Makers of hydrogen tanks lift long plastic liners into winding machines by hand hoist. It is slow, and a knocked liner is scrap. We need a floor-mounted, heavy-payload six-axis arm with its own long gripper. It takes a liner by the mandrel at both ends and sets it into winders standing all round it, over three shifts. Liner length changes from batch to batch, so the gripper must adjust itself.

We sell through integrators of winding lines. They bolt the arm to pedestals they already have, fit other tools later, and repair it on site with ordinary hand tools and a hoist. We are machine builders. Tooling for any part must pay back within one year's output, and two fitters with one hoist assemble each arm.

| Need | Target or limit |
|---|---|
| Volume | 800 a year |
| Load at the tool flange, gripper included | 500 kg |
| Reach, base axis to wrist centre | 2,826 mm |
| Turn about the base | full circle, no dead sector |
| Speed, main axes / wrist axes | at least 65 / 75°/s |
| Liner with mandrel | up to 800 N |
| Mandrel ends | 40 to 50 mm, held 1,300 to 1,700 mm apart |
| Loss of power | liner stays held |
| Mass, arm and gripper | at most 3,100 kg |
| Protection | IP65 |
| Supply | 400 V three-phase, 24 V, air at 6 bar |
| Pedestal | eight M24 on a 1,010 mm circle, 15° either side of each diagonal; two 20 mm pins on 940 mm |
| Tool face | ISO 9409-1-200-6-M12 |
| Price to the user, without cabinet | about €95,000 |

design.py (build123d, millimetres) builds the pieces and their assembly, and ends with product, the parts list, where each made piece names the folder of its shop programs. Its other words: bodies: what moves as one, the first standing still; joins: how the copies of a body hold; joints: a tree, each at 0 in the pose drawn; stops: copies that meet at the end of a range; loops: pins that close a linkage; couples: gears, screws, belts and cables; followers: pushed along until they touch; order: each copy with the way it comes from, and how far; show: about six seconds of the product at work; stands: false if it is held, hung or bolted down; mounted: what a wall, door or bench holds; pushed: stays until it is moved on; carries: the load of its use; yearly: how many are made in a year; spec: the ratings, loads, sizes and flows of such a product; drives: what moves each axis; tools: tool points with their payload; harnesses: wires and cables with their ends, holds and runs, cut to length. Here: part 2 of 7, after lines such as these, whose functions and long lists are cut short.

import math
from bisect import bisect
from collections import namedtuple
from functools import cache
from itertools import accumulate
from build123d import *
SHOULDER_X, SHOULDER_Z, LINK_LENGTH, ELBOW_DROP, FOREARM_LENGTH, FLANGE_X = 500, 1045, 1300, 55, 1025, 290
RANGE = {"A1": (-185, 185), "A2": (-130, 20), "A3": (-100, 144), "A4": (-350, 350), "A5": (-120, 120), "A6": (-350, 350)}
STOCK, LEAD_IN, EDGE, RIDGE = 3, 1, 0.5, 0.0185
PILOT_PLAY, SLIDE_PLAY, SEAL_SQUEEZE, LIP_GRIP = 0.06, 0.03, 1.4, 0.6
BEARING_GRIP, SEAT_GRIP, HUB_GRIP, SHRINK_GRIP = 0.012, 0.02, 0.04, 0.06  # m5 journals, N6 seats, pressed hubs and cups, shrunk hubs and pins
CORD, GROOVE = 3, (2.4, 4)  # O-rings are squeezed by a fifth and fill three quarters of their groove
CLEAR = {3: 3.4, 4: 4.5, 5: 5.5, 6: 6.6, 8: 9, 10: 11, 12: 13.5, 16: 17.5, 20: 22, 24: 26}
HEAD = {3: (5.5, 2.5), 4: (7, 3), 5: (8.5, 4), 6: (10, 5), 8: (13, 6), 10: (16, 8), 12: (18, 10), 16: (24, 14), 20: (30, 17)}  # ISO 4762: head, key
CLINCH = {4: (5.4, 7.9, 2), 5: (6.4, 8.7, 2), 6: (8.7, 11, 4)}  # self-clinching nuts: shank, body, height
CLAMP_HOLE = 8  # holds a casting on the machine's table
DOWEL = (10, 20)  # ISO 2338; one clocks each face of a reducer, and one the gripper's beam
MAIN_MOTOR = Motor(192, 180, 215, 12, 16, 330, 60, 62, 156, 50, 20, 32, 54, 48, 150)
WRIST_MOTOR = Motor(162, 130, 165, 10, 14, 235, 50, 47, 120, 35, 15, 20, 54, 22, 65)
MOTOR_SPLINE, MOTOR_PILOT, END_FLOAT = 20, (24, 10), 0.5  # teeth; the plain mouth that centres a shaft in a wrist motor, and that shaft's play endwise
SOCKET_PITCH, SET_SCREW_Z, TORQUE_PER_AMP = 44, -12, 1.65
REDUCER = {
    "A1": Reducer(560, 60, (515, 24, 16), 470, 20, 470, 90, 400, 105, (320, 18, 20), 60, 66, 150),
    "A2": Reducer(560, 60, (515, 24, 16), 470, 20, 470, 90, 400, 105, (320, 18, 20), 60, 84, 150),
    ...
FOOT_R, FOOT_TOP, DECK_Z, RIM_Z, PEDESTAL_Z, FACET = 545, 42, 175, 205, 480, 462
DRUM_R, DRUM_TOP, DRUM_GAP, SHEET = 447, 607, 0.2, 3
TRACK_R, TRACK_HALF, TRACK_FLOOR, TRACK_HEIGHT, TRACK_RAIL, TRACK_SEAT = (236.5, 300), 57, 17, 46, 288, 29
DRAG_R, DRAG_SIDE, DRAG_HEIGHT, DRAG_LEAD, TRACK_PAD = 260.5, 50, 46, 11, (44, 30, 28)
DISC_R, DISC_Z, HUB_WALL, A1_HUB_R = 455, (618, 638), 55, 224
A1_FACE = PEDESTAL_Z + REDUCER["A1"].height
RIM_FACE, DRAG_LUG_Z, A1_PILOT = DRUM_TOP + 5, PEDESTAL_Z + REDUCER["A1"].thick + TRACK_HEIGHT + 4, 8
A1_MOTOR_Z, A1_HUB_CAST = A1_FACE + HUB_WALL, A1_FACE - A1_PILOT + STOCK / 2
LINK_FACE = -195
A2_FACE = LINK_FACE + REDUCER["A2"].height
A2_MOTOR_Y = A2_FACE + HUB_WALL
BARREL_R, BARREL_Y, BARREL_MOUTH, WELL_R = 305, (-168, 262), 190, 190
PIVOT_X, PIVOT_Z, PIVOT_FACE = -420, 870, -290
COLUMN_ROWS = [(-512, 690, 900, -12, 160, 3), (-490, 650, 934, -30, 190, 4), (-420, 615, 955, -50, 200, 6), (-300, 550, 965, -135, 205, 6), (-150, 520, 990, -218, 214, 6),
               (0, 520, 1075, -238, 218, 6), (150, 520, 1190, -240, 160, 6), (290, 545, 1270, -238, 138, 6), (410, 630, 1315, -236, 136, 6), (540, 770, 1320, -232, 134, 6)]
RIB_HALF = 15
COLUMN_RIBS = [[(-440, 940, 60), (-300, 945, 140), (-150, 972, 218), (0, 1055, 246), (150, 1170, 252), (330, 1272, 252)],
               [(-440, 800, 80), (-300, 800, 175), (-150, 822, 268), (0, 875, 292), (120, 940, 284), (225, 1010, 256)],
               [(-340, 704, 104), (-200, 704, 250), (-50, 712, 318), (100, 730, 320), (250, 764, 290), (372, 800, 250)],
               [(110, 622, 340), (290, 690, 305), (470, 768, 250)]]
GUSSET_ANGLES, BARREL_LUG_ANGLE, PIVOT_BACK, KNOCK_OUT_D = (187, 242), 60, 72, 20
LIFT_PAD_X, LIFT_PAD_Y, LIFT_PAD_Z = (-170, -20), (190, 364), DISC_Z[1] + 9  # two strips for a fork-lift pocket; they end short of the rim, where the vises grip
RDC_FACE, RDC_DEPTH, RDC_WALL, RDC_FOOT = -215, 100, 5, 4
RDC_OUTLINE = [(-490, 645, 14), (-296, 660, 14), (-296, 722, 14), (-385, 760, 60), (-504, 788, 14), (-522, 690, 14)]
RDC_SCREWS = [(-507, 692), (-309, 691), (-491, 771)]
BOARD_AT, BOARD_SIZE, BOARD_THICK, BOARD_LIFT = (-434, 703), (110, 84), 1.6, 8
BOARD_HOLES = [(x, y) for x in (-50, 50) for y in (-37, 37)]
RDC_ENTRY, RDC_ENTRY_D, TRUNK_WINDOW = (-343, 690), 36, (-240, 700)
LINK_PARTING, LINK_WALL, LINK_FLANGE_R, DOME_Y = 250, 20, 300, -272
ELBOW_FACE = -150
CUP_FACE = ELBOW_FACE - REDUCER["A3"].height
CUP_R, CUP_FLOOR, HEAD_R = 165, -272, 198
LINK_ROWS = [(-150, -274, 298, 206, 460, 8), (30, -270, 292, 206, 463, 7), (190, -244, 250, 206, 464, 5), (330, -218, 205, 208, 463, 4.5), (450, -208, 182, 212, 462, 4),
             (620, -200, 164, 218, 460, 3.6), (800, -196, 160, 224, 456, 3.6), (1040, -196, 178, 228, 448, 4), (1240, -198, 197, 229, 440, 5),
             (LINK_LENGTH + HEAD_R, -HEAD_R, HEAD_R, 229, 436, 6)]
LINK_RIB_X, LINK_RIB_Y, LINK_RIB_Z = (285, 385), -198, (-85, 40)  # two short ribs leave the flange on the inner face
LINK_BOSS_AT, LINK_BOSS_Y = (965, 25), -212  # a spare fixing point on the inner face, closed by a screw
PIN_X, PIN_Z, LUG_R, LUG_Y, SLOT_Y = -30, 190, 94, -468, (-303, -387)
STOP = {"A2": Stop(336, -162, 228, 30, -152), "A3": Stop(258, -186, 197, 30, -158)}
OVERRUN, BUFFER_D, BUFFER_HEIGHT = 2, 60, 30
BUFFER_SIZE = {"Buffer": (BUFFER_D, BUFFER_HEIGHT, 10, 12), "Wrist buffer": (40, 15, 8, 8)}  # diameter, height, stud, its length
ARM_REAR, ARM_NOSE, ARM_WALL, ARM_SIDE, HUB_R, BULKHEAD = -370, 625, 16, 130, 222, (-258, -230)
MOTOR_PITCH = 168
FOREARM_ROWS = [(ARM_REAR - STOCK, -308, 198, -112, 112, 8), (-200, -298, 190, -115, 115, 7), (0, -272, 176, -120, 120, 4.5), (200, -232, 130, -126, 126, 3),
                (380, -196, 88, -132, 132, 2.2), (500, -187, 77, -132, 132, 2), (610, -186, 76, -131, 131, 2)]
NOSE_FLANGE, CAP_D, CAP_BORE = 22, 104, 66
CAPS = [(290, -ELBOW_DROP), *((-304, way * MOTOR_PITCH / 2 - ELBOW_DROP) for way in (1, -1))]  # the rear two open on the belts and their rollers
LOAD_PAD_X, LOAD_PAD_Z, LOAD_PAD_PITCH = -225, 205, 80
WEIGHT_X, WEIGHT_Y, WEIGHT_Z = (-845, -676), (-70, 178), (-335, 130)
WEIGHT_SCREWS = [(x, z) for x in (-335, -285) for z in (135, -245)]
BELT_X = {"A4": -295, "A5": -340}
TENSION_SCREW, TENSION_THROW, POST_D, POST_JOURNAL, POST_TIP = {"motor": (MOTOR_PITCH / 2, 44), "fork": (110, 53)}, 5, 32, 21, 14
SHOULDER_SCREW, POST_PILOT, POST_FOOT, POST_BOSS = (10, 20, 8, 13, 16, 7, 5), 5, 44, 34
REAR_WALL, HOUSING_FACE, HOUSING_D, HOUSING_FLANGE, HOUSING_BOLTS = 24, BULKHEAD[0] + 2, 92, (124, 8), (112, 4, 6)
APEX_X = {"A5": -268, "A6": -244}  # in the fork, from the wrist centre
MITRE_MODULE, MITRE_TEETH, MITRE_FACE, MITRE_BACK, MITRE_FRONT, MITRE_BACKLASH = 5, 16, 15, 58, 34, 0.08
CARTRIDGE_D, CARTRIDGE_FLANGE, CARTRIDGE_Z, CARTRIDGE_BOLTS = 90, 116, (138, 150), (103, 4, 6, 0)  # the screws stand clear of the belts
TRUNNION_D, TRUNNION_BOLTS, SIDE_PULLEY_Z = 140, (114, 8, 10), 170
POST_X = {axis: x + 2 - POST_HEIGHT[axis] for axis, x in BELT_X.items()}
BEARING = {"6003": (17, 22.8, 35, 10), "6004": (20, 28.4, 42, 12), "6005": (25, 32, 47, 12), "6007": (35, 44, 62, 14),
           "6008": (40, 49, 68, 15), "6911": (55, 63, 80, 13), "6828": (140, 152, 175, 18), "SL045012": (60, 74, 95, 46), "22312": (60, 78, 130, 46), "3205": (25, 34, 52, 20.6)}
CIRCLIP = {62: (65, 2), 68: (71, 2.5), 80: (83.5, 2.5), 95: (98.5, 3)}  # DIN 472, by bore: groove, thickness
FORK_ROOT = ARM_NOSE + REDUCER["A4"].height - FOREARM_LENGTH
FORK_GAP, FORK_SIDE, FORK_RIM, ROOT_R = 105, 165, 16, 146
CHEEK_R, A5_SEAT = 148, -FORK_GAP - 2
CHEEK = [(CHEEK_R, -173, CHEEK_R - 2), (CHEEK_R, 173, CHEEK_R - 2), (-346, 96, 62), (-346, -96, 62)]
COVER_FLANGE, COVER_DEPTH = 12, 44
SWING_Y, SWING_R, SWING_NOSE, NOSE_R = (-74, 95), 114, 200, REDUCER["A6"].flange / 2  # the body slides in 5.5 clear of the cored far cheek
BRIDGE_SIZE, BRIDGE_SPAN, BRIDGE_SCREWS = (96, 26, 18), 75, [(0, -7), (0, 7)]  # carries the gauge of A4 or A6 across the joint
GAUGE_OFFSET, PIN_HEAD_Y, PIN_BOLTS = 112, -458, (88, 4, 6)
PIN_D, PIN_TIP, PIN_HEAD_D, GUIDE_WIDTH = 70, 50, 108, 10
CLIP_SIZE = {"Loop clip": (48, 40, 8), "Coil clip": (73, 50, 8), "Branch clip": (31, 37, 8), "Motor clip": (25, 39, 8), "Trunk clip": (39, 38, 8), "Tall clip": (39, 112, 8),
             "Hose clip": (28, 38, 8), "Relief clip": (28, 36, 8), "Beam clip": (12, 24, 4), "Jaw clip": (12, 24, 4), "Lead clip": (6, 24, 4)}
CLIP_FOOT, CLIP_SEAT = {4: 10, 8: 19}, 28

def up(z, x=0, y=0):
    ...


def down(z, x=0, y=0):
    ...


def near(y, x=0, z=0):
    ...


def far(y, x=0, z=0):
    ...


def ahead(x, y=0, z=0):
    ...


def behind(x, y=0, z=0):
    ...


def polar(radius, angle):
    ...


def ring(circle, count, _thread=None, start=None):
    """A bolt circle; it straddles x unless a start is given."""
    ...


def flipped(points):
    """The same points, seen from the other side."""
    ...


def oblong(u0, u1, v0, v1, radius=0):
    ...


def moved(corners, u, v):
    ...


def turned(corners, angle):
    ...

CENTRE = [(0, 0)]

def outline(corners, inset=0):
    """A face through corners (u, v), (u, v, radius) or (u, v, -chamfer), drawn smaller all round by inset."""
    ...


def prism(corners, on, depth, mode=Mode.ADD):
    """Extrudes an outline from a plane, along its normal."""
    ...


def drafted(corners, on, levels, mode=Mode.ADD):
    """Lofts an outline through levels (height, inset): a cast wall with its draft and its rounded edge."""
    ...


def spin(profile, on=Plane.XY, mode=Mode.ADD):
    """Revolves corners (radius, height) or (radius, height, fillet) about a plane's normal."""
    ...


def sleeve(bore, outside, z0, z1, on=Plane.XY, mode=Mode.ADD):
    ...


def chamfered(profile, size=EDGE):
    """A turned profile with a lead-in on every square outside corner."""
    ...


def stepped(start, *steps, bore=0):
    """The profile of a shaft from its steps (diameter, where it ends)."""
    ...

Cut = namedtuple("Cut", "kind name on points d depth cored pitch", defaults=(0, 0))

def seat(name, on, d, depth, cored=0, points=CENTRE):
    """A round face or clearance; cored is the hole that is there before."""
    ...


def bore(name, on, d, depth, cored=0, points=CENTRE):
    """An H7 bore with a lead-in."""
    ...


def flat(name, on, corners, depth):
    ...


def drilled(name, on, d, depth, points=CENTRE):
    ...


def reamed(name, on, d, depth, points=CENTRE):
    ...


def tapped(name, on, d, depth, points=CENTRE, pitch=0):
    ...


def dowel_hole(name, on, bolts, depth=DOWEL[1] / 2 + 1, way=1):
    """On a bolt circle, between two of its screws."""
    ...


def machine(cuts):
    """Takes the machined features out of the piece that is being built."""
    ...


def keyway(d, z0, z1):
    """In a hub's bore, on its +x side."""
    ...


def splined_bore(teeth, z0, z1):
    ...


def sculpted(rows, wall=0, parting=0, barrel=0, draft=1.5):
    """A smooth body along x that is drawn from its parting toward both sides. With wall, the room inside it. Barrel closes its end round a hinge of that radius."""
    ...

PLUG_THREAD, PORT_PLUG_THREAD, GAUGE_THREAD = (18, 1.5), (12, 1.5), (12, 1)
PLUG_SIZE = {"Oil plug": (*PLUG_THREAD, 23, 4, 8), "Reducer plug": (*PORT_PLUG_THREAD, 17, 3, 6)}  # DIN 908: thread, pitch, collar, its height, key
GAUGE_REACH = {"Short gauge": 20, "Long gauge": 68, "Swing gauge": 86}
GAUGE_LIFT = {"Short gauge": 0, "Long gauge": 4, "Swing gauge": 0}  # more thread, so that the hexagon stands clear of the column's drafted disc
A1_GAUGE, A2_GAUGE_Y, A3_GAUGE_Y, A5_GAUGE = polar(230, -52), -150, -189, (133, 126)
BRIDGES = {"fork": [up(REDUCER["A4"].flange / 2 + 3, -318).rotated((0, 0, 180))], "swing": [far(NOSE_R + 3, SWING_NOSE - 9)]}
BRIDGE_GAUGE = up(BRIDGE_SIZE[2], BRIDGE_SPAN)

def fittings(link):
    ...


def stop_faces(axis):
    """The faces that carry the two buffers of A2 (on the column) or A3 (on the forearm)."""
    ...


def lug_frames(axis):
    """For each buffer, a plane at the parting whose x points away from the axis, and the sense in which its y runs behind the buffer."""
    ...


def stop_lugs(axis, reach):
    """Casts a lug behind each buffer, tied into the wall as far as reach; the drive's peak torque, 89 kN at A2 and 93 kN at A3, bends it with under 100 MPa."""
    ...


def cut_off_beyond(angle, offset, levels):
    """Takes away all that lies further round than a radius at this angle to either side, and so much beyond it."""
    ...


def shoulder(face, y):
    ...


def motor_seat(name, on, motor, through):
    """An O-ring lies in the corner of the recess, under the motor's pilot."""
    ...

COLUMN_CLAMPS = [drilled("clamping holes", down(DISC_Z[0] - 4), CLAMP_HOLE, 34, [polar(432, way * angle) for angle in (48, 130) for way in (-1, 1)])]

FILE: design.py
COLUMN_CUTS = [
    seat("A1 hub face", down(A1_FACE - A1_PILOT), 2 * A1_HUB_R + 4, STOCK + 2, cored=56),
    Cut("ring face", "running face of the rim", down(RIM_FACE), CENTRE, 2 * DRUM_R + 20, 2 * STOCK, cored=2 * DRUM_R - 20),
    Cut("ring face", "running face of the drag lug", down(DRAG_LUG_Z), CENTRE, 2 * TRACK_RAIL + 3, STOCK + 1, cored=2 * A1_HUB_R + 12),
    bore("A1 pilot", down(A1_FACE), REDUCER["A1"].carrier, A1_PILOT, cored=56),
    seat("A1 oil gallery", down(A1_FACE + 3), 250, 3, cored=56),
    drilled("A1 bolt holes", down(A1_FACE), CLEAR[20], HUB_WALL + 5, ring(*REDUCER["A1"].out_bolts)),
    dowel_hole("A1", down(A1_FACE), REDUCER["A1"].out_bolts),
    seat("A1 motor face", up(A1_MOTOR_Z), 276, STOCK + 1, cored=56),
    seat("A1 bolt faces", up(A1_MOTOR_Z), 32, STOCK + 1, cored=CLEAR[20], points=ring(*REDUCER["A1"].out_bolts)),
    *motor_seat("A1", up(A1_MOTOR_Z), MAIN_MOTOR, HUB_WALL + 1),
    bore("A2 pilot", shoulder(near, A2_FACE), REDUCER["A2"].carrier, 10, cored=56),
    drilled("A2 bolt holes", shoulder(near, A2_FACE), CLEAR[20], HUB_WALL + 5, ring(*REDUCER["A2"].out_bolts)),
    dowel_hole("A2", shoulder(near, A2_FACE), REDUCER["A2"].out_bolts),
    seat("pivot face", near(PIVOT_FACE, PIVOT_X, PIVOT_Z), 160, STOCK + 1, cored=56),
    bore("pivot pin bore", near(PIVOT_FACE + 95, PIVOT_X, PIVOT_Z), PIN_D, 95, cored=56),
    flat("resolver box face", near(RDC_FACE), [(-492, 641, 10), (-292, 658, 10), (-292, 725, 10), (-384, 764, 10), (-507, 793, 10), (-526, 689, 10)], STOCK),
    tapped("resolver box screws", near(RDC_FACE), 6, 14, RDC_SCREWS),
    tapped("board pillars", near(RDC_FACE, *BOARD_AT), 3, 8, BOARD_HOLES),
    drilled("resolver cable entry", near(RDC_FACE, *RDC_ENTRY), RDC_ENTRY_D, 70),
    seat("A2 motor face", shoulder(far, A2_MOTOR_Y), 276, STOCK + 1, cored=56),
    seat("A2 bolt faces", shoulder(far, A2_MOTOR_Y), 32, STOCK + 1, cored=CLEAR[20], points=ring(*REDUCER["A2"].out_bolts)),
    *motor_seat("A2", shoulder(far, A2_MOTOR_Y), MAIN_MOTOR, HUB_WALL + 1),
    seat("pivot cap face", far(PIVOT_BACK, PIVOT_X, PIVOT_Z), 74, STOCK + 2),
    drilled("knock-out hole", far(PIVOT_BACK, PIVOT_X, PIVOT_Z), KNOCK_OUT_D, 75),
    tapped("fork-lift pocket screws", up(LIFT_PAD_Z), 12, 18, [(x, y) for x in LIFT_PAD_X for y in (329, 352)]),
    *(tapped("buffer", on, 10, 15) for on in stop_faces("A2")),
    *fittings("column"),
]


def ridged_disc(radius, low, high):
    """Both faces rise by their draft toward the parting."""
    rise = RIDGE * radius
    with BuildPart() as disc:
        sleeve(0, 2 * radius, low - 20, high + 20)
        prism([(-radius - 1, low), (0, low - rise), (radius + 1, low), (radius + 1, high), (0, high + rise), (-radius - 1, high)], ahead(-500), 1000, Mode.INTERSECT)
    return disc.part


def buffer_dimple(wall=0):
    """The near wall steps in for the rear buffer, and less deeply for the lug that runs up to it"""
    for along, y, radius in ((BUFFER_HEIGHT / 2, STOP["A2"].y + BUFFER_D / 2 + 1.5, 39), (105, STOP["A2"].tip + 12, 55)):
        middle = stop_faces("A2")[0].offset(along).origin
        spin([(0, -wall), (radius + wall / 3, -wall), (radius + 36 + 1.8 * wall, 28), (radius + 39 + 1.8 * wall, 60), (0, 60)], near(y, middle.X, middle.Z), Mode.SUBTRACT)


@cache
def column_outside():
    tail = COLUMN_ROWS[0][0] + 0.5
    with BuildPart() as drag_lug:
        add(ridged_disc(TRACK_RAIL, DRAG_LUG_Z - STOCK + RIDGE * TRACK_RAIL, DISC_Z[0] + 2))
        cut_off_beyond(DRAG_LEAD, -DRAG_SIDE / 2, [(PEDESTAL_Z, 0), (DISC_Z[1], 0)])
    with BuildPart() as casting:
        add(sculpted(COLUMN_ROWS))
        prism([(tail - 20, -300), (tail + 300 * RIDGE, -300), (tail, 0), (tail + 300 * RIDGE, 300), (tail - 20, 300)], up(500), 600, Mode.SUBTRACT)
        for rib in COLUMN_RIBS:
            add(Solid.make_loft([ahead(x, 0, z) * outline([(-20, -RIB_HALF - out / 40), (out, -RIB_HALF, -6), (out, RIB_HALF, -6), (-20, RIB_HALF + out / 40)]).outer_wire() for x, z, out in rib]))
        buffer_dimple()
        sleeve(0, 2 * DISC_R + 400, 400, DISC_Z[0] + 12, mode=Mode.SUBTRACT)
        sleeve(0, 2 * BARREL_R - 30, -400, 400, shoulder(far, 0), Mode.SUBTRACT)
        add([ridged_disc(DISC_R, *DISC_Z), ridged_disc(A1_HUB_R, A1_HUB_CAST, DISC_Z[0] + 5), drag_lug.part])
        spin([(0, A2_FACE - 10), (226, A2_FACE - 10), (231, -95), (286, -95, -3), (288, BARREL_Y[0], -2), (BARREL_R - 4, BARREL_Y[0], -3), (BARREL_R, 0),
              (BARREL_R - 7, BARREL_Y[1], 9), (276, BARREL_Y[1], -4), (272, 238, -5), (0, 238)], shoulder(far, 0))
        spin([(0, -75), (48, -75, 10), (56, -30), (78, 0), (72, STOCK - PIVOT_FACE, 5), (0, STOCK - PIVOT_FACE)], near(0, PIVOT_X, PIVOT_Z))
        drafted(RDC_OUTLINE, near(0), [(0, -6), (STOCK - RDC_FACE, -1)])
        for angle in GUSSET_ANGLES:  # two ribs run on across the barrel's rim
            drafted(turned(oblong(BARREL_MOUTH + 12, 288, -11, 11, 4), angle), shoulder(near, 0), [(3 - BARREL_Y[1], 1), (-230, 0)])
        drafted(turned(oblong(BARREL_R - 10, BARREL_R + 14, -12, 12, 5), BARREL_LUG_ANGLE), shoulder(near, 0), [(-10, 0.2), (0, 0), (70, 1.5)])
        for x in LIFT_PAD_X:
            drafted(oblong(x - 20, x + 20, DISC_Z[0] + 9, LIFT_PAD_Z - 1), near(0), [(-y, (y - LIFT_PAD_Y[1]) * RIDGE) for y in LIFT_PAD_Y[::-1]])
        stop_lugs("A2", 160)
    return casting.part


COLUMN_WELL = [(WELL_R, -WELL_R, WELL_R), (WELL_R, WELL_R, WELL_R), (-90, WELL_R, 150), (-345, 50, 40), (-345, -150, 50), (-120, -WELL_R, 200)]
CABLE_SLOT = [(-290, -110, 30), (-290, 104, 30), (-392, 44, 30), (-392, -110, 30)]
# A cross wall behind the well ties the pivot's boss to the far side. At 86 kN the pin tilts 0.1 degrees, where its bearing allows 2, and the iron bears 90 MPa
TAIL_WALL = oblong(-369, -340, 770, 1100, 10)


@cache
def column_hollow():
    floor = A1_MOTOR_Z + STOCK
    with BuildPart() as core:
        add(sculpted(COLUMN_ROWS[1:], 20))
        buffer_dimple(20)
        prism(oblong(-480, 420, floor + 6, 1400), near(300), 600, Mode.INTERSECT)
        spin([(0, -300), (BARREL_R + 8, -300), (BARREL_R + 2, 0), (BARREL_R + 8, 300), (0, 300)], shoulder(far, 0), Mode.SUBTRACT)
        sleeve(0, 130, 150, 400, near(0, PIVOT_X, PIVOT_Z), Mode.SUBTRACT)
        prism(TAIL_WALL, near(300), 600, Mode.SUBTRACT)
        sleeve(0, PIN_D - 10, 100, 350, near(0, PIVOT_X, PIVOT_Z))
        prism(COLUMN_WELL, up(floor), 680)
        prism(CABLE_SLOT, up(DISC_Z[0] - 25), 90)
        sleeve(0, 60, A1_FACE - 60, floor + 5)
        sleeve(0, 84, 120, 300, near(0, *TRUNK_WINDOW))
        spin([(0, -150), (30, -150), (30, A2_MOTOR_Y + STOCK), (192, A2_MOTOR_Y + STOCK), (218, -62), (282, -62, -14), (277, 216, -14), (BARREL_MOUTH, 216, -4),
              (BARREL_MOUTH, 240), (BARREL_MOUTH - 4, 320), (0, 320)], shoulder(far, 0))
    return core.part


def make_column():
    with BuildPart() as column:
        add(column_outside())
        add(column_hollow(), mode=Mode.SUBTRACT)
        machine(COLUMN_CLAMPS + COLUMN_CUTS)
    return column.part


# ---------------------------------------------------------------- Link arm
# The mouth's lip runs round the counterbalance's lug; the slot for the rod lies behind the lug
MOUTH = [(-400, -400), (50, -400), (52, -70, 260), (-5, PIN_Z - LUG_R - 16, 60), (PIN_X - LUG_R, PIN_Z - LUG_R + 36, LUG_R - 8), (PIN_X - LUG_R, PIN_Z + LUG_R, LUG_R),
         (150, PIN_Z + LUG_R), (150, 400), (-400, 400)]
ROD_SLOT = [(-400, 20), (10, 20), (42, 160, 60), (190, 360), (-400, 360)]
LINK_PANEL = [(254, -80, 8), (765, -66, 200), (940, -30, 5), (940, -12, 5), (765, 16, 200), (254, 36, 8)]
LINK_CLAMPS = [drilled("clamping holes", far(LINK_FACE + STOCK), CLAMP_HOLE, 70, flipped(polar(292, angle) for angle in (140, 165, 190, 215, 268))),
               drilled("clamping holes", far(CUP_FACE + 10, LINK_LENGTH), CLAMP_HOLE, 60, ring(140, 6))]
LINK_BOSS = far(LINK_BOSS_Y, *LINK_BOSS_AT)
LINK_CUTS = [
    seat("A2 reducer face", far(LINK_FACE), 564, STOCK + 1, cored=455),
    bore("A2 reducer pilot", far(LINK_FACE - 22), REDUCER["A2"].spigot, 22, cored=455),
    tapped("A2 reducer screws", far(LINK_FACE), 16, 34, ring(*REDUCER["A2"].case_bolts)),
    dowel_hole("A2", far(LINK_FACE), REDUCER["A2"].case_bolts),
    dowel_hole("A3", far(CUP_FACE, LINK_LENGTH), REDUCER["A3"].out_bolts),
    seat("core hole", far(-242, 512, -30), 44, 32),
    seat("boss face", LINK_BOSS, 32, STOCK + 1),
    tapped("boss screw", LINK_BOSS, 10, 19),
    bore("A3 pilot", far(CUP_FACE, LINK_LENGTH), REDUCER["A3"].carrier, 10, cored=180),
    drilled("A3 bolt holes", far(CUP_FACE, LINK_LENGTH), CLEAR[16], 42, ring(*REDUCER["A3"].out_bolts)),
    seat("A3 bolt faces", near(CUP_FLOOR, LINK_LENGTH), 28, 4, cored=CLEAR[16], points=ring(*REDUCER["A3"].out_bolts)),
    seat("pin head recess", near(PIN_HEAD_Y, PIN_X, PIN_Z), PIN_HEAD_D + 4, PIN_HEAD_Y - LUG_Y + STOCK + 1),
    bore("outer pin bore", near(SLOT_Y[1] + 2, PIN_X, PIN_Z), PIN_D, SLOT_Y[1] + 2 - PIN_HEAD_Y),
    Cut("deep bore", "inner pin bore", near(SLOT_Y[0] + 40, PIN_X, PIN_Z), CENTRE, PIN_TIP, 41, cored=PIN_TIP - 8),
    tapped("pin screws", near(PIN_HEAD_Y, PIN_X, PIN_Z), 6, 14, ring(*PIN_BOLTS)),
    *fittings("link"),
]


@cache
def link_flange():
    """The dished plate that closes the A2 reducer, with the inner cheek of the counterbalance's fork."""
    with BuildPart() as plate:
        face = -LINK_FACE - STOCK
        spin([(0, 248), (168, 248, -5), (172, 220, -4), (230, 219), (231, face), (LINK_FLANGE_R - 2, face, -2), (LINK_FLANGE_R, LINK_PARTING), (LINK_FLANGE_R - 6, 258, 12),
              (190, -DOME_Y, 200), (0, -DOME_Y)], near(0))
        spin([(0, 252), (92, 252), (80, -SLOT_Y[0], 8), (0, -SLOT_Y[0])], near(0, PIN_X, PIN_Z))
    return plate.part


@cache
def link_outside():
    head = near(0, LINK_LENGTH)
    with BuildPart() as casting:
        add(sculpted(LINK_ROWS, parting=LINK_PARTING, barrel=HEAD_R))
        prism(MOUTH, near(0), 600, Mode.SUBTRACT)
        prism(ROD_SLOT, near(0), -SLOT_Y[1], Mode.SUBTRACT)
        sleeve(0, 500, 0, LINK_PARTING + 4, near(0), Mode.SUBTRACT)
        add(link_flange())
        spin([(0, 410), (76, 410), (66, -LUG_Y, 8), (0, -LUG_Y)], near(0, PIN_X, PIN_Z))
        spin([(0, 225), (HEAD_R + 2, 225, -3), (HEAD_R + 4, LINK_PARTING), (HEAD_R - 12, 420, 20), (0, 420)], head)
        # The cup: its rim slants down toward the tip
        prism([(1070, -470), (1340, -372, 500), (1560, -325), (1560, -520), (1070, -520)], up(-300), 600, Mode.SUBTRACT)
        spin([(0, 264), (92, 264), (100, 2 - CUP_FLOOR), (CUP_R, 2 - CUP_FLOOR, 10), (CUP_R + 8, 500), (0, 500)], head, Mode.SUBTRACT)
        spin([(0, 200), (96, 200), (92, 240, -2), (0, 240)], head, Mode.SUBTRACT)
        # The long sunk panel in the outer face, with a flat field at either end; and a notch over the counterbalance's lug
        for corners in (LINK_PANEL, oblong(168, 222, -76, 30, 6), oblong(972, 1036, -70, 46, 6)):
            drafted(corners, Plane((0, -461, 0), (1, 0.016, 0), (0.016, -1, 0)), [(0, 0), (14, -12)], Mode.SUBTRACT)
        sleeve(0, 110, 380, -LUG_Y, near(0, 92, 298), Mode.SUBTRACT)
        for z in LINK_RIB_Z:
            drafted(oblong(*LINK_RIB_X, z - 7, z + 7, 6), near(0), [(-LINK_RIB_Y, 1), (220, -2)])
        spin([(0, -20), (17, -20), (14, STOCK), (0, STOCK)], LINK_BOSS)
        # The lugs that meet the buffers
        drafted(turned([(270, -85), (354, -26), (354, 26), (270, 85)], STOP["A2"].lug), near(0), [(205, 1), (LINK_PARTING, 0)])
        for stop, x, root in ((STOP["A2"], 0, LINK_PARTING), (STOP["A3"], LINK_LENGTH, LINK_PARTING - 8)):
            drafted(turned(oblong(stop.radius - 28, stop.radius + 30, -stop.half, stop.half, 6), stop.lug), near(0, x), [(-stop.tip, 0.4), (root, -1.5)])
    return casting.part


@cache
def link_hollow():
    with BuildPart() as core:
        add(sculpted(LINK_ROWS[:-1], LINK_WALL, parting=LINK_PARTING + 30))
        prism([(-130, -200), (1175, -200), (1175, -402), (1060, -444), (1060, -500), (-130, -500)], up(-300), 600, Mode.INTERSECT)
        spin([(0, 100), (LINK_FLANGE_R + 3, 100), (LINK_FLANGE_R + 3, 4 - DOME_Y, -16), (0, 4 - DOME_Y)], near(0), Mode.SUBTRACT)
        sleeve(0, 2 * HEAD_R - 8, 100, 500, near(0, LINK_LENGTH), Mode.SUBTRACT)
        prism(oblong(-95, 95, 292, 412, 45), Plane((1060, 0, 0), (0, 0, 1), (1, 0, 0)), 150)
        spin([(0, 436), (26, 436), (26, -SLOT_Y[1] - 4), (78, -SLOT_Y[1] - 4), (80, 470), (0, 470)], near(0, PIN_X, PIN_Z), Mode.SUBTRACT)
        sleeve(0, 196, 200, 4 - SLOT_Y[0], near(0, PIN_X, PIN_Z), Mode.SUBTRACT)
        sleeve(0, PIN_TIP - 8, -SLOT_Y[0] - 55, 20 - SLOT_Y[0], near(0, PIN_X, PIN_Z))
    return core.part


def make_link_arm():
    with BuildPart() as link:
        add(link_outside())
        add(link_hollow(), mode=Mode.SUBTRACT)
        machine(LINK_CLAMPS + LINK_CUTS)
    return link.part


# ---------------------------------------------------------------- Forearm
def on_a4(face, x):
    return face(x, 0, -ELBOW_DROP)


MOTOR_STACK = {"A4": MOTOR_PITCH, "A5": -MOTOR_PITCH, "A6": 0}
CAP_BOLTS = (86, 3, 5)
PULLEY_BEARING_X = {"A4": HOUSING_FACE + 10, "A5": BELT_X["A4"] + 6}  # the A4 tube's is in the housing, the A5 tube's in the A4 pulley
POST_SEATS = [behind(x, TENSION_SCREW["motor"][1], way * TENSION_SCREW["motor"][0] - ELBOW_DROP) for x, way in zip(POST_X.values(), (1, -1))]
REAR_TENSION_SCREWS = [on.offset(SHOULDER_SCREW[1] - POST_PILOT) for on in POST_SEATS]
WEIGHT_PADS = [oblong(-362, -258, z - 34, z + 34, 16) for z in (135, -245)]
LOAD_PAD = tapped("load pad screws", up(LOAD_PAD_Z, LOAD_PAD_X), 10, 19, [(0, way * LOAD_PAD_PITCH / 2) for way in (-1, 1)])
FOREARM_CUTS = [
    seat("A3 reducer face", near(ELBOW_FACE), 2 * HUB_R + 2, STOCK + 1, cored=366),
    bore("A3 reducer pilot", near(ELBOW_FACE + 42), REDUCER["A3"].spigot, 42, cored=366),
    tapped("A3 reducer screws", near(ELBOW_FACE), 12, 29, ring(*REDUCER["A3"].case_bolts)),
    dowel_hole("A3", near(ELBOW_FACE), REDUCER["A3"].case_bolts),
    seat("A3 motor face", far(ARM_SIDE), 290, STOCK + 1, cored=56),
    *motor_seat("A3", far(ARM_SIDE), MAIN_MOTOR, 40),
    seat("cap faces", far(ARM_SIDE), CAP_D + 16, STOCK + 1, points=flipped(CAPS)),
    bore("cap bores", far(ARM_SIDE - 40), CAP_BORE, 40, points=flipped(CAPS)),
    tapped("cap screws", far(ARM_SIDE), 5, 12, [p for cap in flipped(CAPS) for p in moved(ring(*CAP_BOLTS), *cap)]),
    *(flat("weight pad", far(ARM_SIDE), flipped(oblong(-372, -248, z - 44, z + 44)), STOCK) for z in (135, -245)),
    tapped("weight screws", far(ARM_SIDE), 16, 52, flipped(WEIGHT_SCREWS)),
    flat("wrist motor face", on_a4(behind, ARM_REAR), oblong(-120, 120, -260, 260), STOCK),
    bore("wrist motor pilots", on_a4(behind, ARM_REAR + 26), WRIST_MOTOR.pilot, 26, cored=118, points=[(0, z) for z in MOTOR_STACK.values()]),
    tapped("wrist motor screws", on_a4(behind, ARM_REAR), 10, 28, [p for z in MOTOR_STACK.values() for p in moved(ring(WRIST_MOTOR.circle, 4), 0, z)]),
    *(Cut("boss face", "tension post seat", on, CENTRE, POST_BOSS + 3, 2 * STOCK) for on in POST_SEATS),
    *(seat("tension screw face", on, SHOULDER_SCREW[4] + 1, on.origin.X - ARM_REAR) for on in REAR_TENSION_SCREWS),
    *(reamed("tension screw hole", on, SHOULDER_SCREW[0], SHOULDER_SCREW[1] - POST_PILOT + 2) for on in REAR_TENSION_SCREWS),
    seat("bearing housing face", on_a4(behind, HOUSING_FACE), HOUSING_FLANGE[0] + 2, 3, cored=78),
    Cut("deep bore", "bearing housing bore", on_a4(behind, BULKHEAD[1] + 1), CENTRE, HOUSING_D, BULKHEAD[1] + 1 - HOUSING_FACE, cored=78),
    tapped("bearing housing screws", on_a4(behind, HOUSING_FACE), 6, 15, ring(*HOUSING_BOLTS)),
    bore("jackshaft bearing seats", on_a4(behind, BULKHEAD[0] + 13), BEARING["6003"][2], 13, points=[(0, MOTOR_PITCH), (0, -MOTOR_PITCH)]),
    drilled("jackshaft reliefs", on_a4(behind, BULKHEAD[0] + 13), 29, 3, [(0, MOTOR_PITCH), (0, -MOTOR_PITCH)]),
    seat("nose face", on_a4(ahead, ARM_NOSE), 330, STOCK + 1, cored=205),
    bore("A4 reducer pilot", on_a4(ahead, ARM_NOSE - 34), REDUCER["A4"].spigot, 34, cored=205),
    Cut("back face", "A4 bolt face", on_a4(ahead, ARM_NOSE - NOSE_FLANGE), CENTRE, REDUCER["A4"].flange + 2, 6, cored=267),
    drilled("A4 bolt holes", on_a4(ahead, ARM_NOSE), CLEAR[10], NOSE_FLANGE + 2, ring(*REDUCER["A4"].case_bolts)),
    dowel_hole("A4", on_a4(ahead, ARM_NOSE), REDUCER["A4"].case_bolts),
    flat("load pad", LOAD_PAD.on, oblong(-36, 36, -66, 66), STOCK),
    LOAD_PAD,
    *(tapped("buffer", on, 10, 15) for on in stop_faces("A3")),
    *fittings("forearm"),
]


@cache
def forearm_outside():
    pad = ARM_SIDE + STOCK
    with BuildPart() as casting:
        sleeve(0, REDUCER["A4"].flange, ARM_NOSE - NOSE_FLANGE - 5, ARM_NOSE + STOCK, on_a4(ahead, 0))
        prism([(700, -160), (700, 160), *((ARM_NOSE - NOSE_FLANGE - stock, y) for stock, y in ((1.8, 160), (4.8, 0), (1.8, -160)))], up(-300), 600, Mode.INTERSECT)
        add(sculpted(FOREARM_ROWS))
        spin([(0, ELBOW_FACE - STOCK), (HUB_R - 2, ELBOW_FACE - STOCK), (HUB_R + 2, 0), (HUB_R - 4, 92, 60), (150, pad, 30), (0, pad)], far(0))
        for x, z, radius, high in ((*CAPS[0], CAP_D / 2 + 6, pad), *((x, -ELBOW_DROP, 22, pad + 1) for x in (430, 555)), (170, -95, 20, pad), (-200, 60, 20, pad)):
            spin([(0, 0), (radius + 16, 0), (radius, high, 4), (0, high)], far(0, x, z))
        for cap in CAPS[1:]:
            spin([(0, 0), (CAP_D / 2 + 7, 0), (CAP_D / 2 + 3, pad, 2), (0, pad)], far(0, *cap))
        for corners in WEIGHT_PADS:
            drafted(flipped(corners), far(0), [(0, -6), (pad, 0)])
        drafted([(-256, 170), (-194, 170), (-200, LOAD_PAD_Z + STOCK, 8), (-250, LOAD_PAD_Z + STOCK, 8)], near(0), [(-62, 1.5), (0, 0), (62, 1.5)])
        stop_lugs("A3", 146)
    return casting.part


@cache
def forearm_hollow():
    with BuildPart() as core:
        add(sculpted(FOREARM_ROWS, ARM_WALL))
        prism(oblong(ARM_REAR + 24, ARM_NOSE - 30, -400, 400), near(200), 400, Mode.INTERSECT)
        prism(oblong(*BULKHEAD, -400, 400), near(200), 400, Mode.SUBTRACT)
        sleeve(0, 280, 103, 200, far(0), Mode.SUBTRACT)
        for on in POST_SEATS:
            high = on.origin.X - ARM_REAR - REAR_WALL + 1
            spin([(0, -STOCK), (POST_BOSS / 2, -STOCK), (POST_BOSS / 2 + high / 5, high), (0, high)], on, Mode.SUBTRACT)
        spin([(0, -200), (184, -200), (186, -116), (200, -106, 6), (200, 66, 40), (130, 101, 20), (30, 101), (30, 140), (28, 180), (0, 180)], far(0))
        spin(stepped(ARM_NOSE - 85, (226, ARM_NOSE - 30), (210, ARM_NOSE + 60)), on_a4(ahead, 0))
        sleeve(0, 82, BULKHEAD[0] - 5, BULKHEAD[1] + 5, on_a4(ahead, 0))
        on, back = lug_frames("A3")[0]
        prism(oblong(-125, -16, 26 * back, 74 * back, 12), on.offset(18), 86)  # hollows the root of the upper stop lug
        for cap in CAPS[1:]:
            spin([(0, 60), (CAP_BORE / 2 - 4, 60), (CAP_BORE / 2 - 4, ARM_SIDE + STOCK), (CAP_BORE / 2 - 6, ARM_SIDE + 30), (0, ARM_SIDE + 30)], far(0, *cap))
        for z in MOTOR_STACK.values():
            sleeve(0, 122, ARM_REAR - 50, ARM_REAR + 30, ahead(0, 0, z - ELBOW_DROP))
    return core.part


def make_forearm():
    with BuildPart() as forearm:
        add(forearm_outside())
        add(forearm_hollow(), mode=Mode.SUBTRACT)
        machine(FOREARM_CUTS)
    return forearm.part


WEIGHT_BLOCK = [(WEIGHT_X[1], WEIGHT_Z[0] + 14, 16), (WEIGHT_X[1], WEIGHT_Z[1], 16), (WEIGHT_X[0] + 18, WEIGHT_Z[1], 24), (WEIGHT_X[0] - 16, sum(WEIGHT_Z) / 2, 1100), (WEIGHT_X[0] + 32, WEIGHT_Z[0], 24)]
WEIGHT_PRONGS = [(-760, -322, 20), (-400, -312, 300), (-245, -275, 20), (-245, -205, 20), (-440, -205, 40), (-560, -270, 40), (-660, -270, 10), (-660, 160, 10), (-560, 160, 40),
                 (-440, 95, 40), (-245, 95, 20), (-245, 172, 20), (-560, 205, 200), (-760, 205, 50)]
WEIGHT_BACK = WEIGHT_Y[1] - 18
WEIGHT_CLAMPS = [drilled("clamping holes", far(WEIGHT_Y[1]), CLAMP_HOLE, 50, flipped([(-480, 160), (-480, -275), (-600, 182), (-600, -294)]))]
WEIGHT_CUTS = [
    *(flat("pad", near(ARM_SIDE), oblong(-372, -248, z - 44, z + 44), STOCK) for z in (135, -245)),
    drilled("screw holes", near(ARM_SIDE), CLEAR[16], 50, WEIGHT_SCREWS),
    seat("counterbores", far(WEIGHT_BACK), 26, 19, points=flipped(WEIGHT_SCREWS)),
]


@cache
def weight_outside():
    back, deep = near(WEIGHT_Y[1]), WEIGHT_Y[1] - WEIGHT_Y[0]
    with BuildPart() as casting:
        drafted(WEIGHT_BLOCK, back, [(0, -5), (deep - 14, 0), (deep - 4, 4), (deep, 12)])
        drafted(WEIGHT_PRONGS, back, [(0, 0), (42, 1.5)])
        for corners in WEIGHT_PADS:
            drafted(corners, back, [(30, 6), (WEIGHT_Y[1] - ARM_SIDE + STOCK, 8)])
    return casting.part


@cache
def weight_hollow():
    with BuildPart() as core:  # a pocket keeps the walls even
        drafted(oblong(-797, -712, -290, 94, 24), near(WEIGHT_Y[1]), [(-60, 2), (0, 0), (WEIGHT_Y[1] - WEIGHT_Y[0] - 42, 7)])
    return core.part


def make_rear_weight():
    with BuildPart() as weight:
        add(weight_outside())
        add(weight_hollow(), mode=Mode.SUBTRACT)
        machine(WEIGHT_CLAMPS + WEIGHT_CUTS)
    return weight.part


# ---------------------------------------------------------------- Wrist housings
def fork_tension_screw(axis):
    return APEX_X[axis] + TENSION_SCREW["fork"][0], TENSION_SCREW["fork"][1]


def wrist_stop_faces():
    """In the fork's throat, where the swing body's nose meets the buffers of A5."""
    high = NOSE_R + BUFFER_SIZE["Wrist buffer"][1]
    return [Plane(Rot(0, way * (RANGE["A5"][1] + OVERRUN), 0) * face(-way * high, SWING_NOSE - 5).location) for face, way in ((down, -1), (up, 1))]


COVER_SCREWS = [*(polar(CHEEK_R - 8, angle) for angle in (-90, -54, -18, 18, 54, 90)), *((x, way * z) for x, z in ((-105, 125), (-195, 111), (-285, 97)) for way in (-1, 1)), (-338, -30), (-338, 30)]
FORK_FLOOR = CARTRIDGE_Z[0]
FORK_CLAMP_POINTS = [(x, z) for x in (-175, -140) for z in (-90, 90)]
FORK_CLAMPS = [drilled("clamping holes", near(-FORK_FLOOR - 3), CLAMP_HOLE, 40, FORK_CLAMP_POINTS),
               drilled("clamping holes", far(FORK_FLOOR + 3), CLAMP_HOLE, 40, FORK_CLAMP_POINTS)]

FORK_CUTS = [
    flat("near cover face", near(-FORK_SIDE), oblong(-355, 156, -156, 156), STOCK),
    bore("A5 reducer bore", near(2 - FORK_GAP), REDUCER["A5"].spigot, FORK_FLOOR - FORK_GAP + 4, cored=236),
    Cut("inner face", "A5 reducer face", near(A5_SEAT), CENTRE, 2 * CHEEK_R + 8, 6, cored=REDUCER["A5"].spigot),
    seat("A5 bolt faces", near(-FORK_FLOOR), 17, FORK_SIDE - FORK_FLOOR, points=ring(*REDUCER["A5"].case_bolts)),
    drilled("A5 bolt holes", near(-FORK_FLOOR), CLEAR[10], FORK_FLOOR - FORK_GAP, ring(*REDUCER["A5"].case_bolts)),
    dowel_hole("A5", near(-FORK_FLOOR - 2), REDUCER["A5"].case_bolts, FORK_FLOOR - FORK_GAP + 2, -1),
    flat("far cover face", far(FORK_SIDE), oblong(-355, 156, -156, 156), STOCK),
    bore("trunnion bearing seat", far(FORK_FLOOR - BEARING["6828"][3]), BEARING["6828"][2] - HUB_GRIP, BEARING["6828"][3] + 2, cored=160),
    *(cut for face, way, axis in ((near, -1, "A5"), (far, 1, "A6")) for cut in (
        seat("cartridge face", face(way * FORK_FLOOR, APEX_X[axis]), CARTRIDGE_FLANGE + 2, 4, cored=78),
        bore("cartridge bore", face(way * 54, APEX_X[axis]), CARTRIDGE_D, FORK_FLOOR - 54, cored=78),
        tapped("cartridge screws", face(way * FORK_FLOOR, APEX_X[axis]), 6, 16, ring(*CARTRIDGE_BOLTS)),
        seat("tension post face", face(way * FORK_FLOOR), POST_D + 2 * TENSION_THROW + 2, 4, points=[fork_tension_screw(axis)]),
        tapped("tension screw", face(way * FORK_FLOOR), 6, 14, [fork_tension_screw(axis)]),
        tapped("cover screws", face(way * FORK_SIDE), 6, 13, COVER_SCREWS))),
    seat("root face", behind(FORK_ROOT - 8), 2 * ROOT_R, STOCK + 2, cored=100),
    bore("A4 pilot", behind(FORK_ROOT), REDUCER["A4"].carrier, 8, cored=100),
    tapped("A4 screws", behind(FORK_ROOT), 12, 23, ring(*REDUCER["A4"].out_bolts)),
    dowel_hole("A4", behind(FORK_ROOT), REDUCER["A4"].out_bolts, way=-1),
    bore("nose bearing seat", behind(APEX_X["A6"] + MITRE_BACK + 12), BEARING["6004"][2] - SEAT_GRIP, 12),
    drilled("nose relief", behind(APEX_X["A6"] + MITRE_BACK + 12), 35, 2),
    *(tapped("buffer", on, BUFFER_SIZE["Wrist buffer"][2], 9) for on in wrist_stop_faces()),
    *fittings("fork"),
]


@cache
def fork_outside():
    side = FORK_SIDE + STOCK
    with BuildPart() as casting:
        drafted(CHEEK, near(0), [(-side, 0), (0, -5), (side, 0)])
        spin([(0, FORK_ROOT - 8), (ROOT_R, FORK_ROOT - 8, 4), (ROOT_R, -280, 300), (110, -130), (0, -130)], ahead(0))
        drafted(oblong(-329, -307, 120, BRIDGES["fork"][0].origin.Z + STOCK), near(0), [(-15, 0.5), (0, 0), (15, 0.5)])
        for face in (near, far):
            drafted(CHEEK, face(0), [(FORK_FLOOR + 2, FORK_RIM + 1), (side + 1, FORK_RIM)], Mode.SUBTRACT)
    return casting.part


@cache
def fork_hollow():
    with BuildPart() as core:
        prism([(190, -190), (190, 190), (-272, 190), (-144, 0, 90), (-272, -190)], near(FORK_GAP), 2 * FORK_GAP)
        fillet([e for e in core.edges() if abs(e.center().Y) > 1 and e.center().X < -100], 12)
        for way, on in zip((-1, 1), wrist_stop_faces()):  # room for the swing body's nose until its buffer has bottomed, and a pocket for the buffer
            for angle in (RANGE["A5"][1] - 10, RANGE["A5"][1] + 2 * OVERRUN):
                spin([(0, 142), (100, 142), (118, 156), (NOSE_R + 1, 176), (NOSE_R + 1, 310), (0, 310)], Plane(Rot(0, way * angle, 0) * ahead(0).location))
            spin([(0, 0), (23, 0), (26, 30), (0, 30)], on)
        nose = APEX_X["A6"] + MITRE_BACK
        spin([(0, FORK_ROOT - 60), (54, FORK_ROOT - 60), (54, -314, 4), (74, -312, 12), (72, -238, 60), (57, -199, 10), (34, nose, 6), (0, nose)], ahead(0))
        for face, axis, d in ((near, "A5", REDUCER["A5"].spigot - 8), (far, "A6", 164)):
            spin([(0, 0), (41, 0), (41, 145), (38, 200), (0, 200)], face(0, APEX_X[axis]))
            spin([(0, 0), (d / 2, 0), (d / 2, 145), (d / 2 - 3, 200), (0, 200)], face(0))
    return core.part


def make_wrist_fork():
    with BuildPart() as fork:
        add(fork_outside())
        add(fork_hollow(), mode=Mode.SUBTRACT)
        machine(FORK_CLAMPS + FORK_CUTS)
    return fork.part


COVER_CUTS = [
    flat("joint face", down(0), oblong(-352, 154, -154, 154), STOCK),
    drilled("screw holes", down(0), CLEAR[6], COVER_FLANGE + 2, COVER_SCREWS),
    seat("screw faces", up(COVER_FLANGE - 2), 11, 2, points=COVER_SCREWS),
]


@cache
def cover_outside():
    with BuildPart() as casting:
        drafted(CHEEK, up(0), [(-STOCK, 0), (COVER_FLANGE, 0.5), (24, 6), (34, 15), (41, 28), (COVER_DEPTH, 48)])
        for x, y in COVER_SCREWS:  # an open pocket for each head
            outward = math.degrees(math.atan2(y, x)) if x > -1 else 180 if x < -300 else math.copysign(99, y)
            drafted(moved(turned(oblong(-6, 30, -7, 7, 6), outward), x, y), up(0), [(COVER_FLANGE - 0.4, 0), (COVER_DEPTH, -1)], Mode.SUBTRACT)
    return casting.part


@cache
def cover_hollow():
    with BuildPart() as core:
        drafted(CHEEK, up(0), [(-25, 20), (-STOCK, 18.5), (22, 20), (32, 27), (37, 37)])
    return core.part


@cache
def make_wrist_cover():
    with BuildPart() as cover:
        add(cover_outside())
        add(cover_hollow(), mode=Mode.SUBTRACT)
        machine(COVER_CUTS)
    return cover.part


A5_FACE = A5_SEAT + REDUCER["A5"].height
A5_PILOT = A5_FACE - SWING_Y[0]  # the dowel ends flush with this recess, so that the swing body slides in between the fork's cheeks
SWING_CUTS = [
    seat("trunnion face", far(SWING_Y[1]), 2 * CHEEK_R + 12, 3 * STOCK, cored=78),
    bore("trunnion bore", far(54), CARTRIDGE_D, SWING_Y[1] - 54, cored=78),
    tapped("trunnion screws", far(SWING_Y[1]), 10, 28, ring(*TRUNNION_BOLTS)),
    seat("reducer clearance", near(SWING_Y[0]), 2 * CHEEK_R + 6, STOCK + 1),
    bore("A5 pilot", near(A5_FACE), REDUCER["A5"].carrier, A5_PILOT),
    tapped("A5 screws", near(A5_FACE), 12, 21, ring(*REDUCER["A5"].out_bolts)),
    dowel_hole("A5", near(A5_FACE), REDUCER["A5"].out_bolts, DOWEL[1] - A5_PILOT + 1),
    seat("nose face", ahead(SWING_NOSE), 2 * NOSE_R + 20, STOCK + 1, cored=192),
    bore("A6 reducer pilot", ahead(SWING_NOSE - 32), REDUCER["A6"].spigot, 32, cored=106),
    tapped("A6 reducer screws", ahead(SWING_NOSE), 8, 15, ring(*REDUCER["A6"].case_bolts)),
    dowel_hole("A6", ahead(SWING_NOSE), REDUCER["A6"].case_bolts, way=-1),
    seat("cartridge face", ahead(CARTRIDGE_Z[0]), CARTRIDGE_FLANGE + 12, 31, cored=78),
    bore("cartridge bore", ahead(54), CARTRIDGE_D, CARTRIDGE_Z[0] - 54, cored=78),
    tapped("cartridge screws", ahead(CARTRIDGE_Z[0]), 6, 16, ring(*CARTRIDGE_BOLTS)),
    *fittings("swing"),
]


@cache
def swing_outside():
    with BuildPart() as casting:
        spin([(0, SWING_Y[0] - STOCK), (SWING_R - 3, SWING_Y[0] - STOCK, 8), (SWING_R, 0), (SWING_R - 3, SWING_Y[1] + STOCK, 8), (0, SWING_Y[1] + STOCK)], far(0))
        spin([(0, 0), (86, 0), (96, 100, 100), (99, 151, 6), (116, 163, 15), (NOSE_R, 180, 15), (NOSE_R, SWING_NOSE + STOCK), (0, SWING_NOSE + STOCK)], ahead(0))
        spin([(0, 0), (CHEEK_R + 4, 0), (CHEEK_R + 6, 60), (0, 60)], near(SWING_Y[0] - STOCK), Mode.SUBTRACT)  # clears the A5 reducer
        # A rib for the A5 gauge and a pad for the bridge of the A6 gauge
        drafted(turned([(95, -24), (A5_GAUGE[0] + 16, -16, 12), (A5_GAUGE[0] + 16, 16, 12), (95, 24)], A5_GAUGE[1]), near(0), [(-2, 0.1), (0, 0), (STOCK - SWING_Y[0], 2)])
        drafted(oblong(SWING_NOSE - 20, SWING_NOSE + STOCK, -15, 15), far(0), [(0, -3), (BRIDGES["swing"][0].origin.Y + STOCK, 0)])
        prism(oblong(-200, 200, -200, 200), ahead(SWING_NOSE + STOCK), 10, Mode.SUBTRACT)
    return casting.part


@cache
def swing_hollow():
    with BuildPart() as core:
        spin([(0, -50), (52, -50, 10), (52, 54, 8), (41, 58), (41, 110), (38, 160), (0, 160)], far(0))
        spin([(0, 0), (48, 0), (48, 56), (41, 60), (41, 142), (55, 143), (55, 170), (98, 172), (98, 260), (0, 260)], ahead(0))
    return core.part


def make_swing_body():
    with BuildPart() as swing:
        add(swing_outside())
        add(swing_hollow(), mode=Mode.SUBTRACT)
        machine(SWING_CUTS)
    return swing.part


BRIDGE = ((-9, -BRIDGE_SIZE[1] / 2, 0), (BRIDGE_SIZE[0] - 9, BRIDGE_SIZE[1] / 2, BRIDGE_SIZE[2]))
BRIDGE_CUTS = [tapped("gauge cartridge", BRIDGE_GAUGE, GAUGE_THREAD[0], BRIDGE_SIZE[2] + 2, pitch=GAUGE_THREAD[1]), drilled("screw holes", up(BRIDGE_SIZE[2]), 6.2, BRIDGE_SIZE[2] + 1, BRIDGE_SCREWS)]


@cache
def make_gauge_bridge():
    with BuildPart() as bridge:
        block(*BRIDGE)
        machine(BRIDGE_CUTS)
    return bridge.part


# ---------------------------------------------------------------- Standard parts
def hexagon(across, z0, z1, on=Plane.XY, mode=Mode.ADD):
    prism([polar(across / math.sqrt(3), 60 * k) for k in range(6)], on.offset(z0), z1 - z0, mode)


@cache
def make_screw(d, length):
    head, key = HEAD[d]
    with BuildPart() as screw:
        spin([(0, -length), (d / 2, -length), (d / 2, 0), (head / 2, 0), (head / 2, 0.9 * d), (head / 2 - 0.09 * d, d), (0, d)])
        hexagon(key, 0.45 * d, d, mode=Mode.SUBTRACT)
    return screw.part


@cache
def make_shoulder_screw():
    shoulder_d, length, d, threaded, head, height, key = SHOULDER_SCREW
    with BuildPart() as screw:
        spin(chamfered(stepped(-length - threaded, (d, -length), (shoulder_d - SLIDE_PLAY, 0), (head, height))))
        hexagon(key, height - 4, height, mode=Mode.SUBTRACT)
    return screw.part


def make_pivot_cap():
    with BuildPart() as cap:
        spin(chamfered(stepped(-12, (KNOCK_OUT_D + LIP_GRIP, 0), (70, 8)), 2))
    return cap.part


@cache
def make_ring(inside, outside, width):
    """Seals, dowels and needle bearings."""
    with BuildPart() as plain:
        sleeve(inside, outside, 0, width)
    return plain.part


def make_guide_ring(inside, outside):
    with BuildPart() as guide:
        sleeve(inside, outside, 0, GUIDE_WIDTH)
        prism(oblong(0, outside, -1.5, 1.5), Plane.XY, GUIDE_WIDTH, Mode.SUBTRACT)
    return guide.part


def raceway(size, play):
    radius, width = BEARING[size][1] / 2 + play, BEARING[size][3]
    return [(radius, 0), (radius, 0.3 * width + play), (radius - 1, 0.3 * width + play), (radius - 1, 0.7 * width - play), (radius, 0.7 * width - play), (radius, width)]


@cache
def make_inner_ring(size):
    inside, _, _, width = BEARING[size]
    with BuildPart() as race:
        spin([(inside / 2, 0), *raceway(size, 0), (inside / 2, width)])
    return race.part


@cache
def make_outer_ring(size):
    _, _, outside, width = BEARING[size]
    with BuildPart() as race:
        spin([(outside / 2, 0), *raceway(size, 0.02), (outside / 2, width)])
    return race.part


@cache
def make_o_ring(inside):
    with BuildPart() as seal:
        Torus((inside + CORD) / 2, CORD / 2)
    return seal.part


def make_lip_seal(size):
    return make_ring(size[0] - LIP_GRIP, size[1] + LIP_GRIP / 2, size[2])


@cache
def make_circlip(d):
    outside, thick = CIRCLIP[d]
    with BuildPart() as clip:
        with BuildSketch():
            Circle(outside / 2)
            with Locations((1, 0)):
                Circle(outside / 2 - 6, mode=Mode.SUBTRACT)
            Rectangle(d, 20, align=(Align.MIN, Align.CENTER), mode=Mode.SUBTRACT)
        extrude(amount=thick)
    return clip.part


@cache
def make_clinch_nut(d):
    shank, body, height = CLINCH[d]
    with BuildPart() as nut:
        spin(stepped(-0.9, (shank, 0), (body, height), bore=d))
    return nut.part


@cache
def make_set_screw():
    with BuildPart() as screw:
        spin([(0, -8), (3.4, -8), (4, -7.4), (4, 0), (0, 0)])
        hexagon(4, -3, 0, mode=Mode.SUBTRACT)
    return screw.part


@cache
def make_earth_stud():
    """With its nut; the ring terminals lie in the gap."""
    with BuildPart() as stud:
        sleeve(0, 6, -7, 16)
        hexagon(13, 0, 6)
        hexagon(10, 8.5, 14)
    return stud.part


@cache
def make_key(key):
    """Lies on x = 0, along z."""
    with BuildPart() as bar:
        with BuildSketch(Plane.YZ):
            SlotOverall(key.length, key.width, rotation=90)
        extrude(amount=key.height)
    return bar.part


@cache
def make_oil_plug(kind):
    d, _, collar, height, key = PLUG_SIZE[kind]
    with BuildPart() as plug:
        spin(chamfered(stepped(-12, (d, 0), (collar, height))))
        hexagon(key, -3, height, mode=Mode.SUBTRACT)
    return plug.part


@cache
def make_gauge_cartridge(kind):
    reach, neck = GAUGE_REACH[kind], 3 + GAUGE_LIFT[kind]
    with BuildPart() as cartridge:
        spin(chamfered(stepped(-reach, (3, 5 - reach), (8, -10), (GAUGE_THREAD[0], neck), (16, 24))))
        hexagon(19, neck, neck + 7)
    return cartridge.part


@cache
def make_buffer(kind):
    d, height, stud, length = BUFFER_SIZE[kind]
    with BuildPart() as buffer:
        spin([(0, -length), (stud / 2, -length), (stud / 2, 0), (d / 2, 0), (d / 2, height, 4), (0, height)])
    return buffer.part


@cache
def make_dowel():
    with BuildPart() as dowel:
        spin(chamfered(stepped(0, DOWEL), LEAD_IN))
    return dowel.part


@cache
def make_cable_clip(kind):
    """A post with a hexagon foot, and a rubber-lined ring that is turned to the cable, along x, and screwed onto it. Post and ring as one"""
    inside, height, stud = CLIP_SIZE[kind]
    with BuildPart() as clip:
        spin(stepped(-1.5 * stud, (stud, 0), (stud + 5, height - inside / 2 - 1)))
        hexagon(CLIP_FOOT[stud], 0, stud)
        sleeve(inside, inside + 8, -8, 8, ahead(0, 0, height))
    return clip.part


# ---------------------------------------------------------------- Servo motors; z leaves the flange toward the rear
def notched(side, notch):
    half = side / 2
    return [corner for k in range(4) for corner in turned([(half, notch - 6, 3), (notch, notch, 6), (notch - 6, half, 3)], 90 * k)]


def motor_socket(motor, which):
    """The mouth of the power (0) or resolver (1) socket."""
    return ahead(motor.square / 2 + 12, SOCKET_PITCH * (which - 0.5), motor.length + motor.cap / 2)


@cache
def make_motor_housing(motor):
    half, rear = motor.square / 2, motor.length + motor.cap
    with BuildPart() as housing:
        prism(oblong(-half, half, -half, half, 16), Plane.XY, motor.plate)
        prism(notched(motor.square - 4, motor.notch), up(motor.plate), motor.length - motor.plate)
        prism(notched(motor.square, motor.notch + 1), up(motor.length - 40), 38)
        drafted([(*polar(half - 12, 22.5 + 45 * k), 8) for k in range(8)], Plane.XY, [(motor.length, 0), (rear - 5, 2), (rear, 7)])
        sleeve(0, 40, rear, rear + 10)
        sleeve(0, motor.pilot - PILOT_PLAY, -4, 0)
        for which in (0, 1):
            sleeve(0, 40 if (motor, which) == (MAIN_MOTOR, 0) else 27, -40, 0, motor_socket(motor, which))
        spin(stepped(-4, (motor.shaft + 1, 2), (motor.shaft + 30, 18), (motor.stator, motor.length - 20), (motor.shaft + 30, motor.length + 30)), mode=Mode.SUBTRACT)
        machine([drilled("flange holes", up(motor.plate), CLEAR[motor.screw], motor.plate, ring(motor.circle, 4))])
    return housing.part


@cache
def make_motor_stator(motor):
    with BuildPart() as stator:  # laminations and end windings
        sleeve(motor.stator - 50, motor.stator, 42, motor.length - 90)
        sleeve(motor.stator - 44, motor.stator - 12, 24, motor.length - 72)
    return stator.part


SET_SCREW_HOLE = drilled("set screw", behind(-MAIN_MOTOR.shaft / 2, 0, SET_SCREW_Z), 8, 10)


@cache
def make_motor_rotor(motor):
    with BuildPart() as rotor:
        spin(stepped(-motor.stub, (motor.shaft, 18.05), (motor.shaft + 6, 42), (motor.stator - 52, motor.length - 90), (motor.shaft + 6, motor.length - 20.05), (motor.shaft, motor.length + 26)))
        sleeve(0, motor.bore, -motor.stub, motor.deep - motor.stub, mode=Mode.SUBTRACT)
        if motor == MAIN_MOTOR:
            keyway(motor.bore, -motor.stub, motor.deep - motor.stub)
            machine([SET_SCREW_HOLE])
        else:
            splined_bore(MOTOR_SPLINE, -motor.stub, motor.deep - motor.stub)
            machine([bore("pilot", down(MOTOR_PILOT[1] + LEAD_IN - motor.stub), MOTOR_PILOT[0], MOTOR_PILOT[1] + LEAD_IN)])
    return rotor.part


def make_motor_bearing(motor):
    return make_ring(motor.shaft + 0.04, motor.shaft + 30, 16)


@cache
def make_motor_brake(motor):
    with BuildPart() as brake:  # coil body, armature and friction disc
        spin(stepped(motor.length - 66, (motor.stator - 24, motor.length - 58), (motor.stator - 40, motor.length - 52), (motor.stator - 10, motor.length - 20), bore=motor.shaft + 6.2))
    return brake.part


@cache
def make_motor_resolver(motor):
    with BuildPart() as resolver:
        sleeve(motor.shaft + 0.6, motor.shaft + 30, motor.length + 4, motor.length + 24)
    return resolver.part


# ---------------------------------------------------------------- Reducers
def reducer_level(axis, share):
    gear = REDUCER[axis]
    return round((gear.sunk + gear.top) * share) - gear.sunk


def main_bearing(axis):
    """Bore, outside and width of each of the two angular-contact bearings, and where they stand."""
    gear = REDUCER[axis]
    depth = (gear.spigot - gear.carrier) // 3
    return gear.carrier - depth, gear.carrier + depth, reducer_level(axis, 0.16) + gear.sunk, [reducer_level(axis, share) for share in (0.05, 0.7)]


def reducer_dowels(axis):
    """Where the dowels stand in the case and in the carrier."""
    gear = REDUCER[axis]
    return down(0, gear.case_bolts[0] / 2 * (-1 if axis in APEX_X else 1)), up(gear.height, gear.out_bolts[0] / 2)
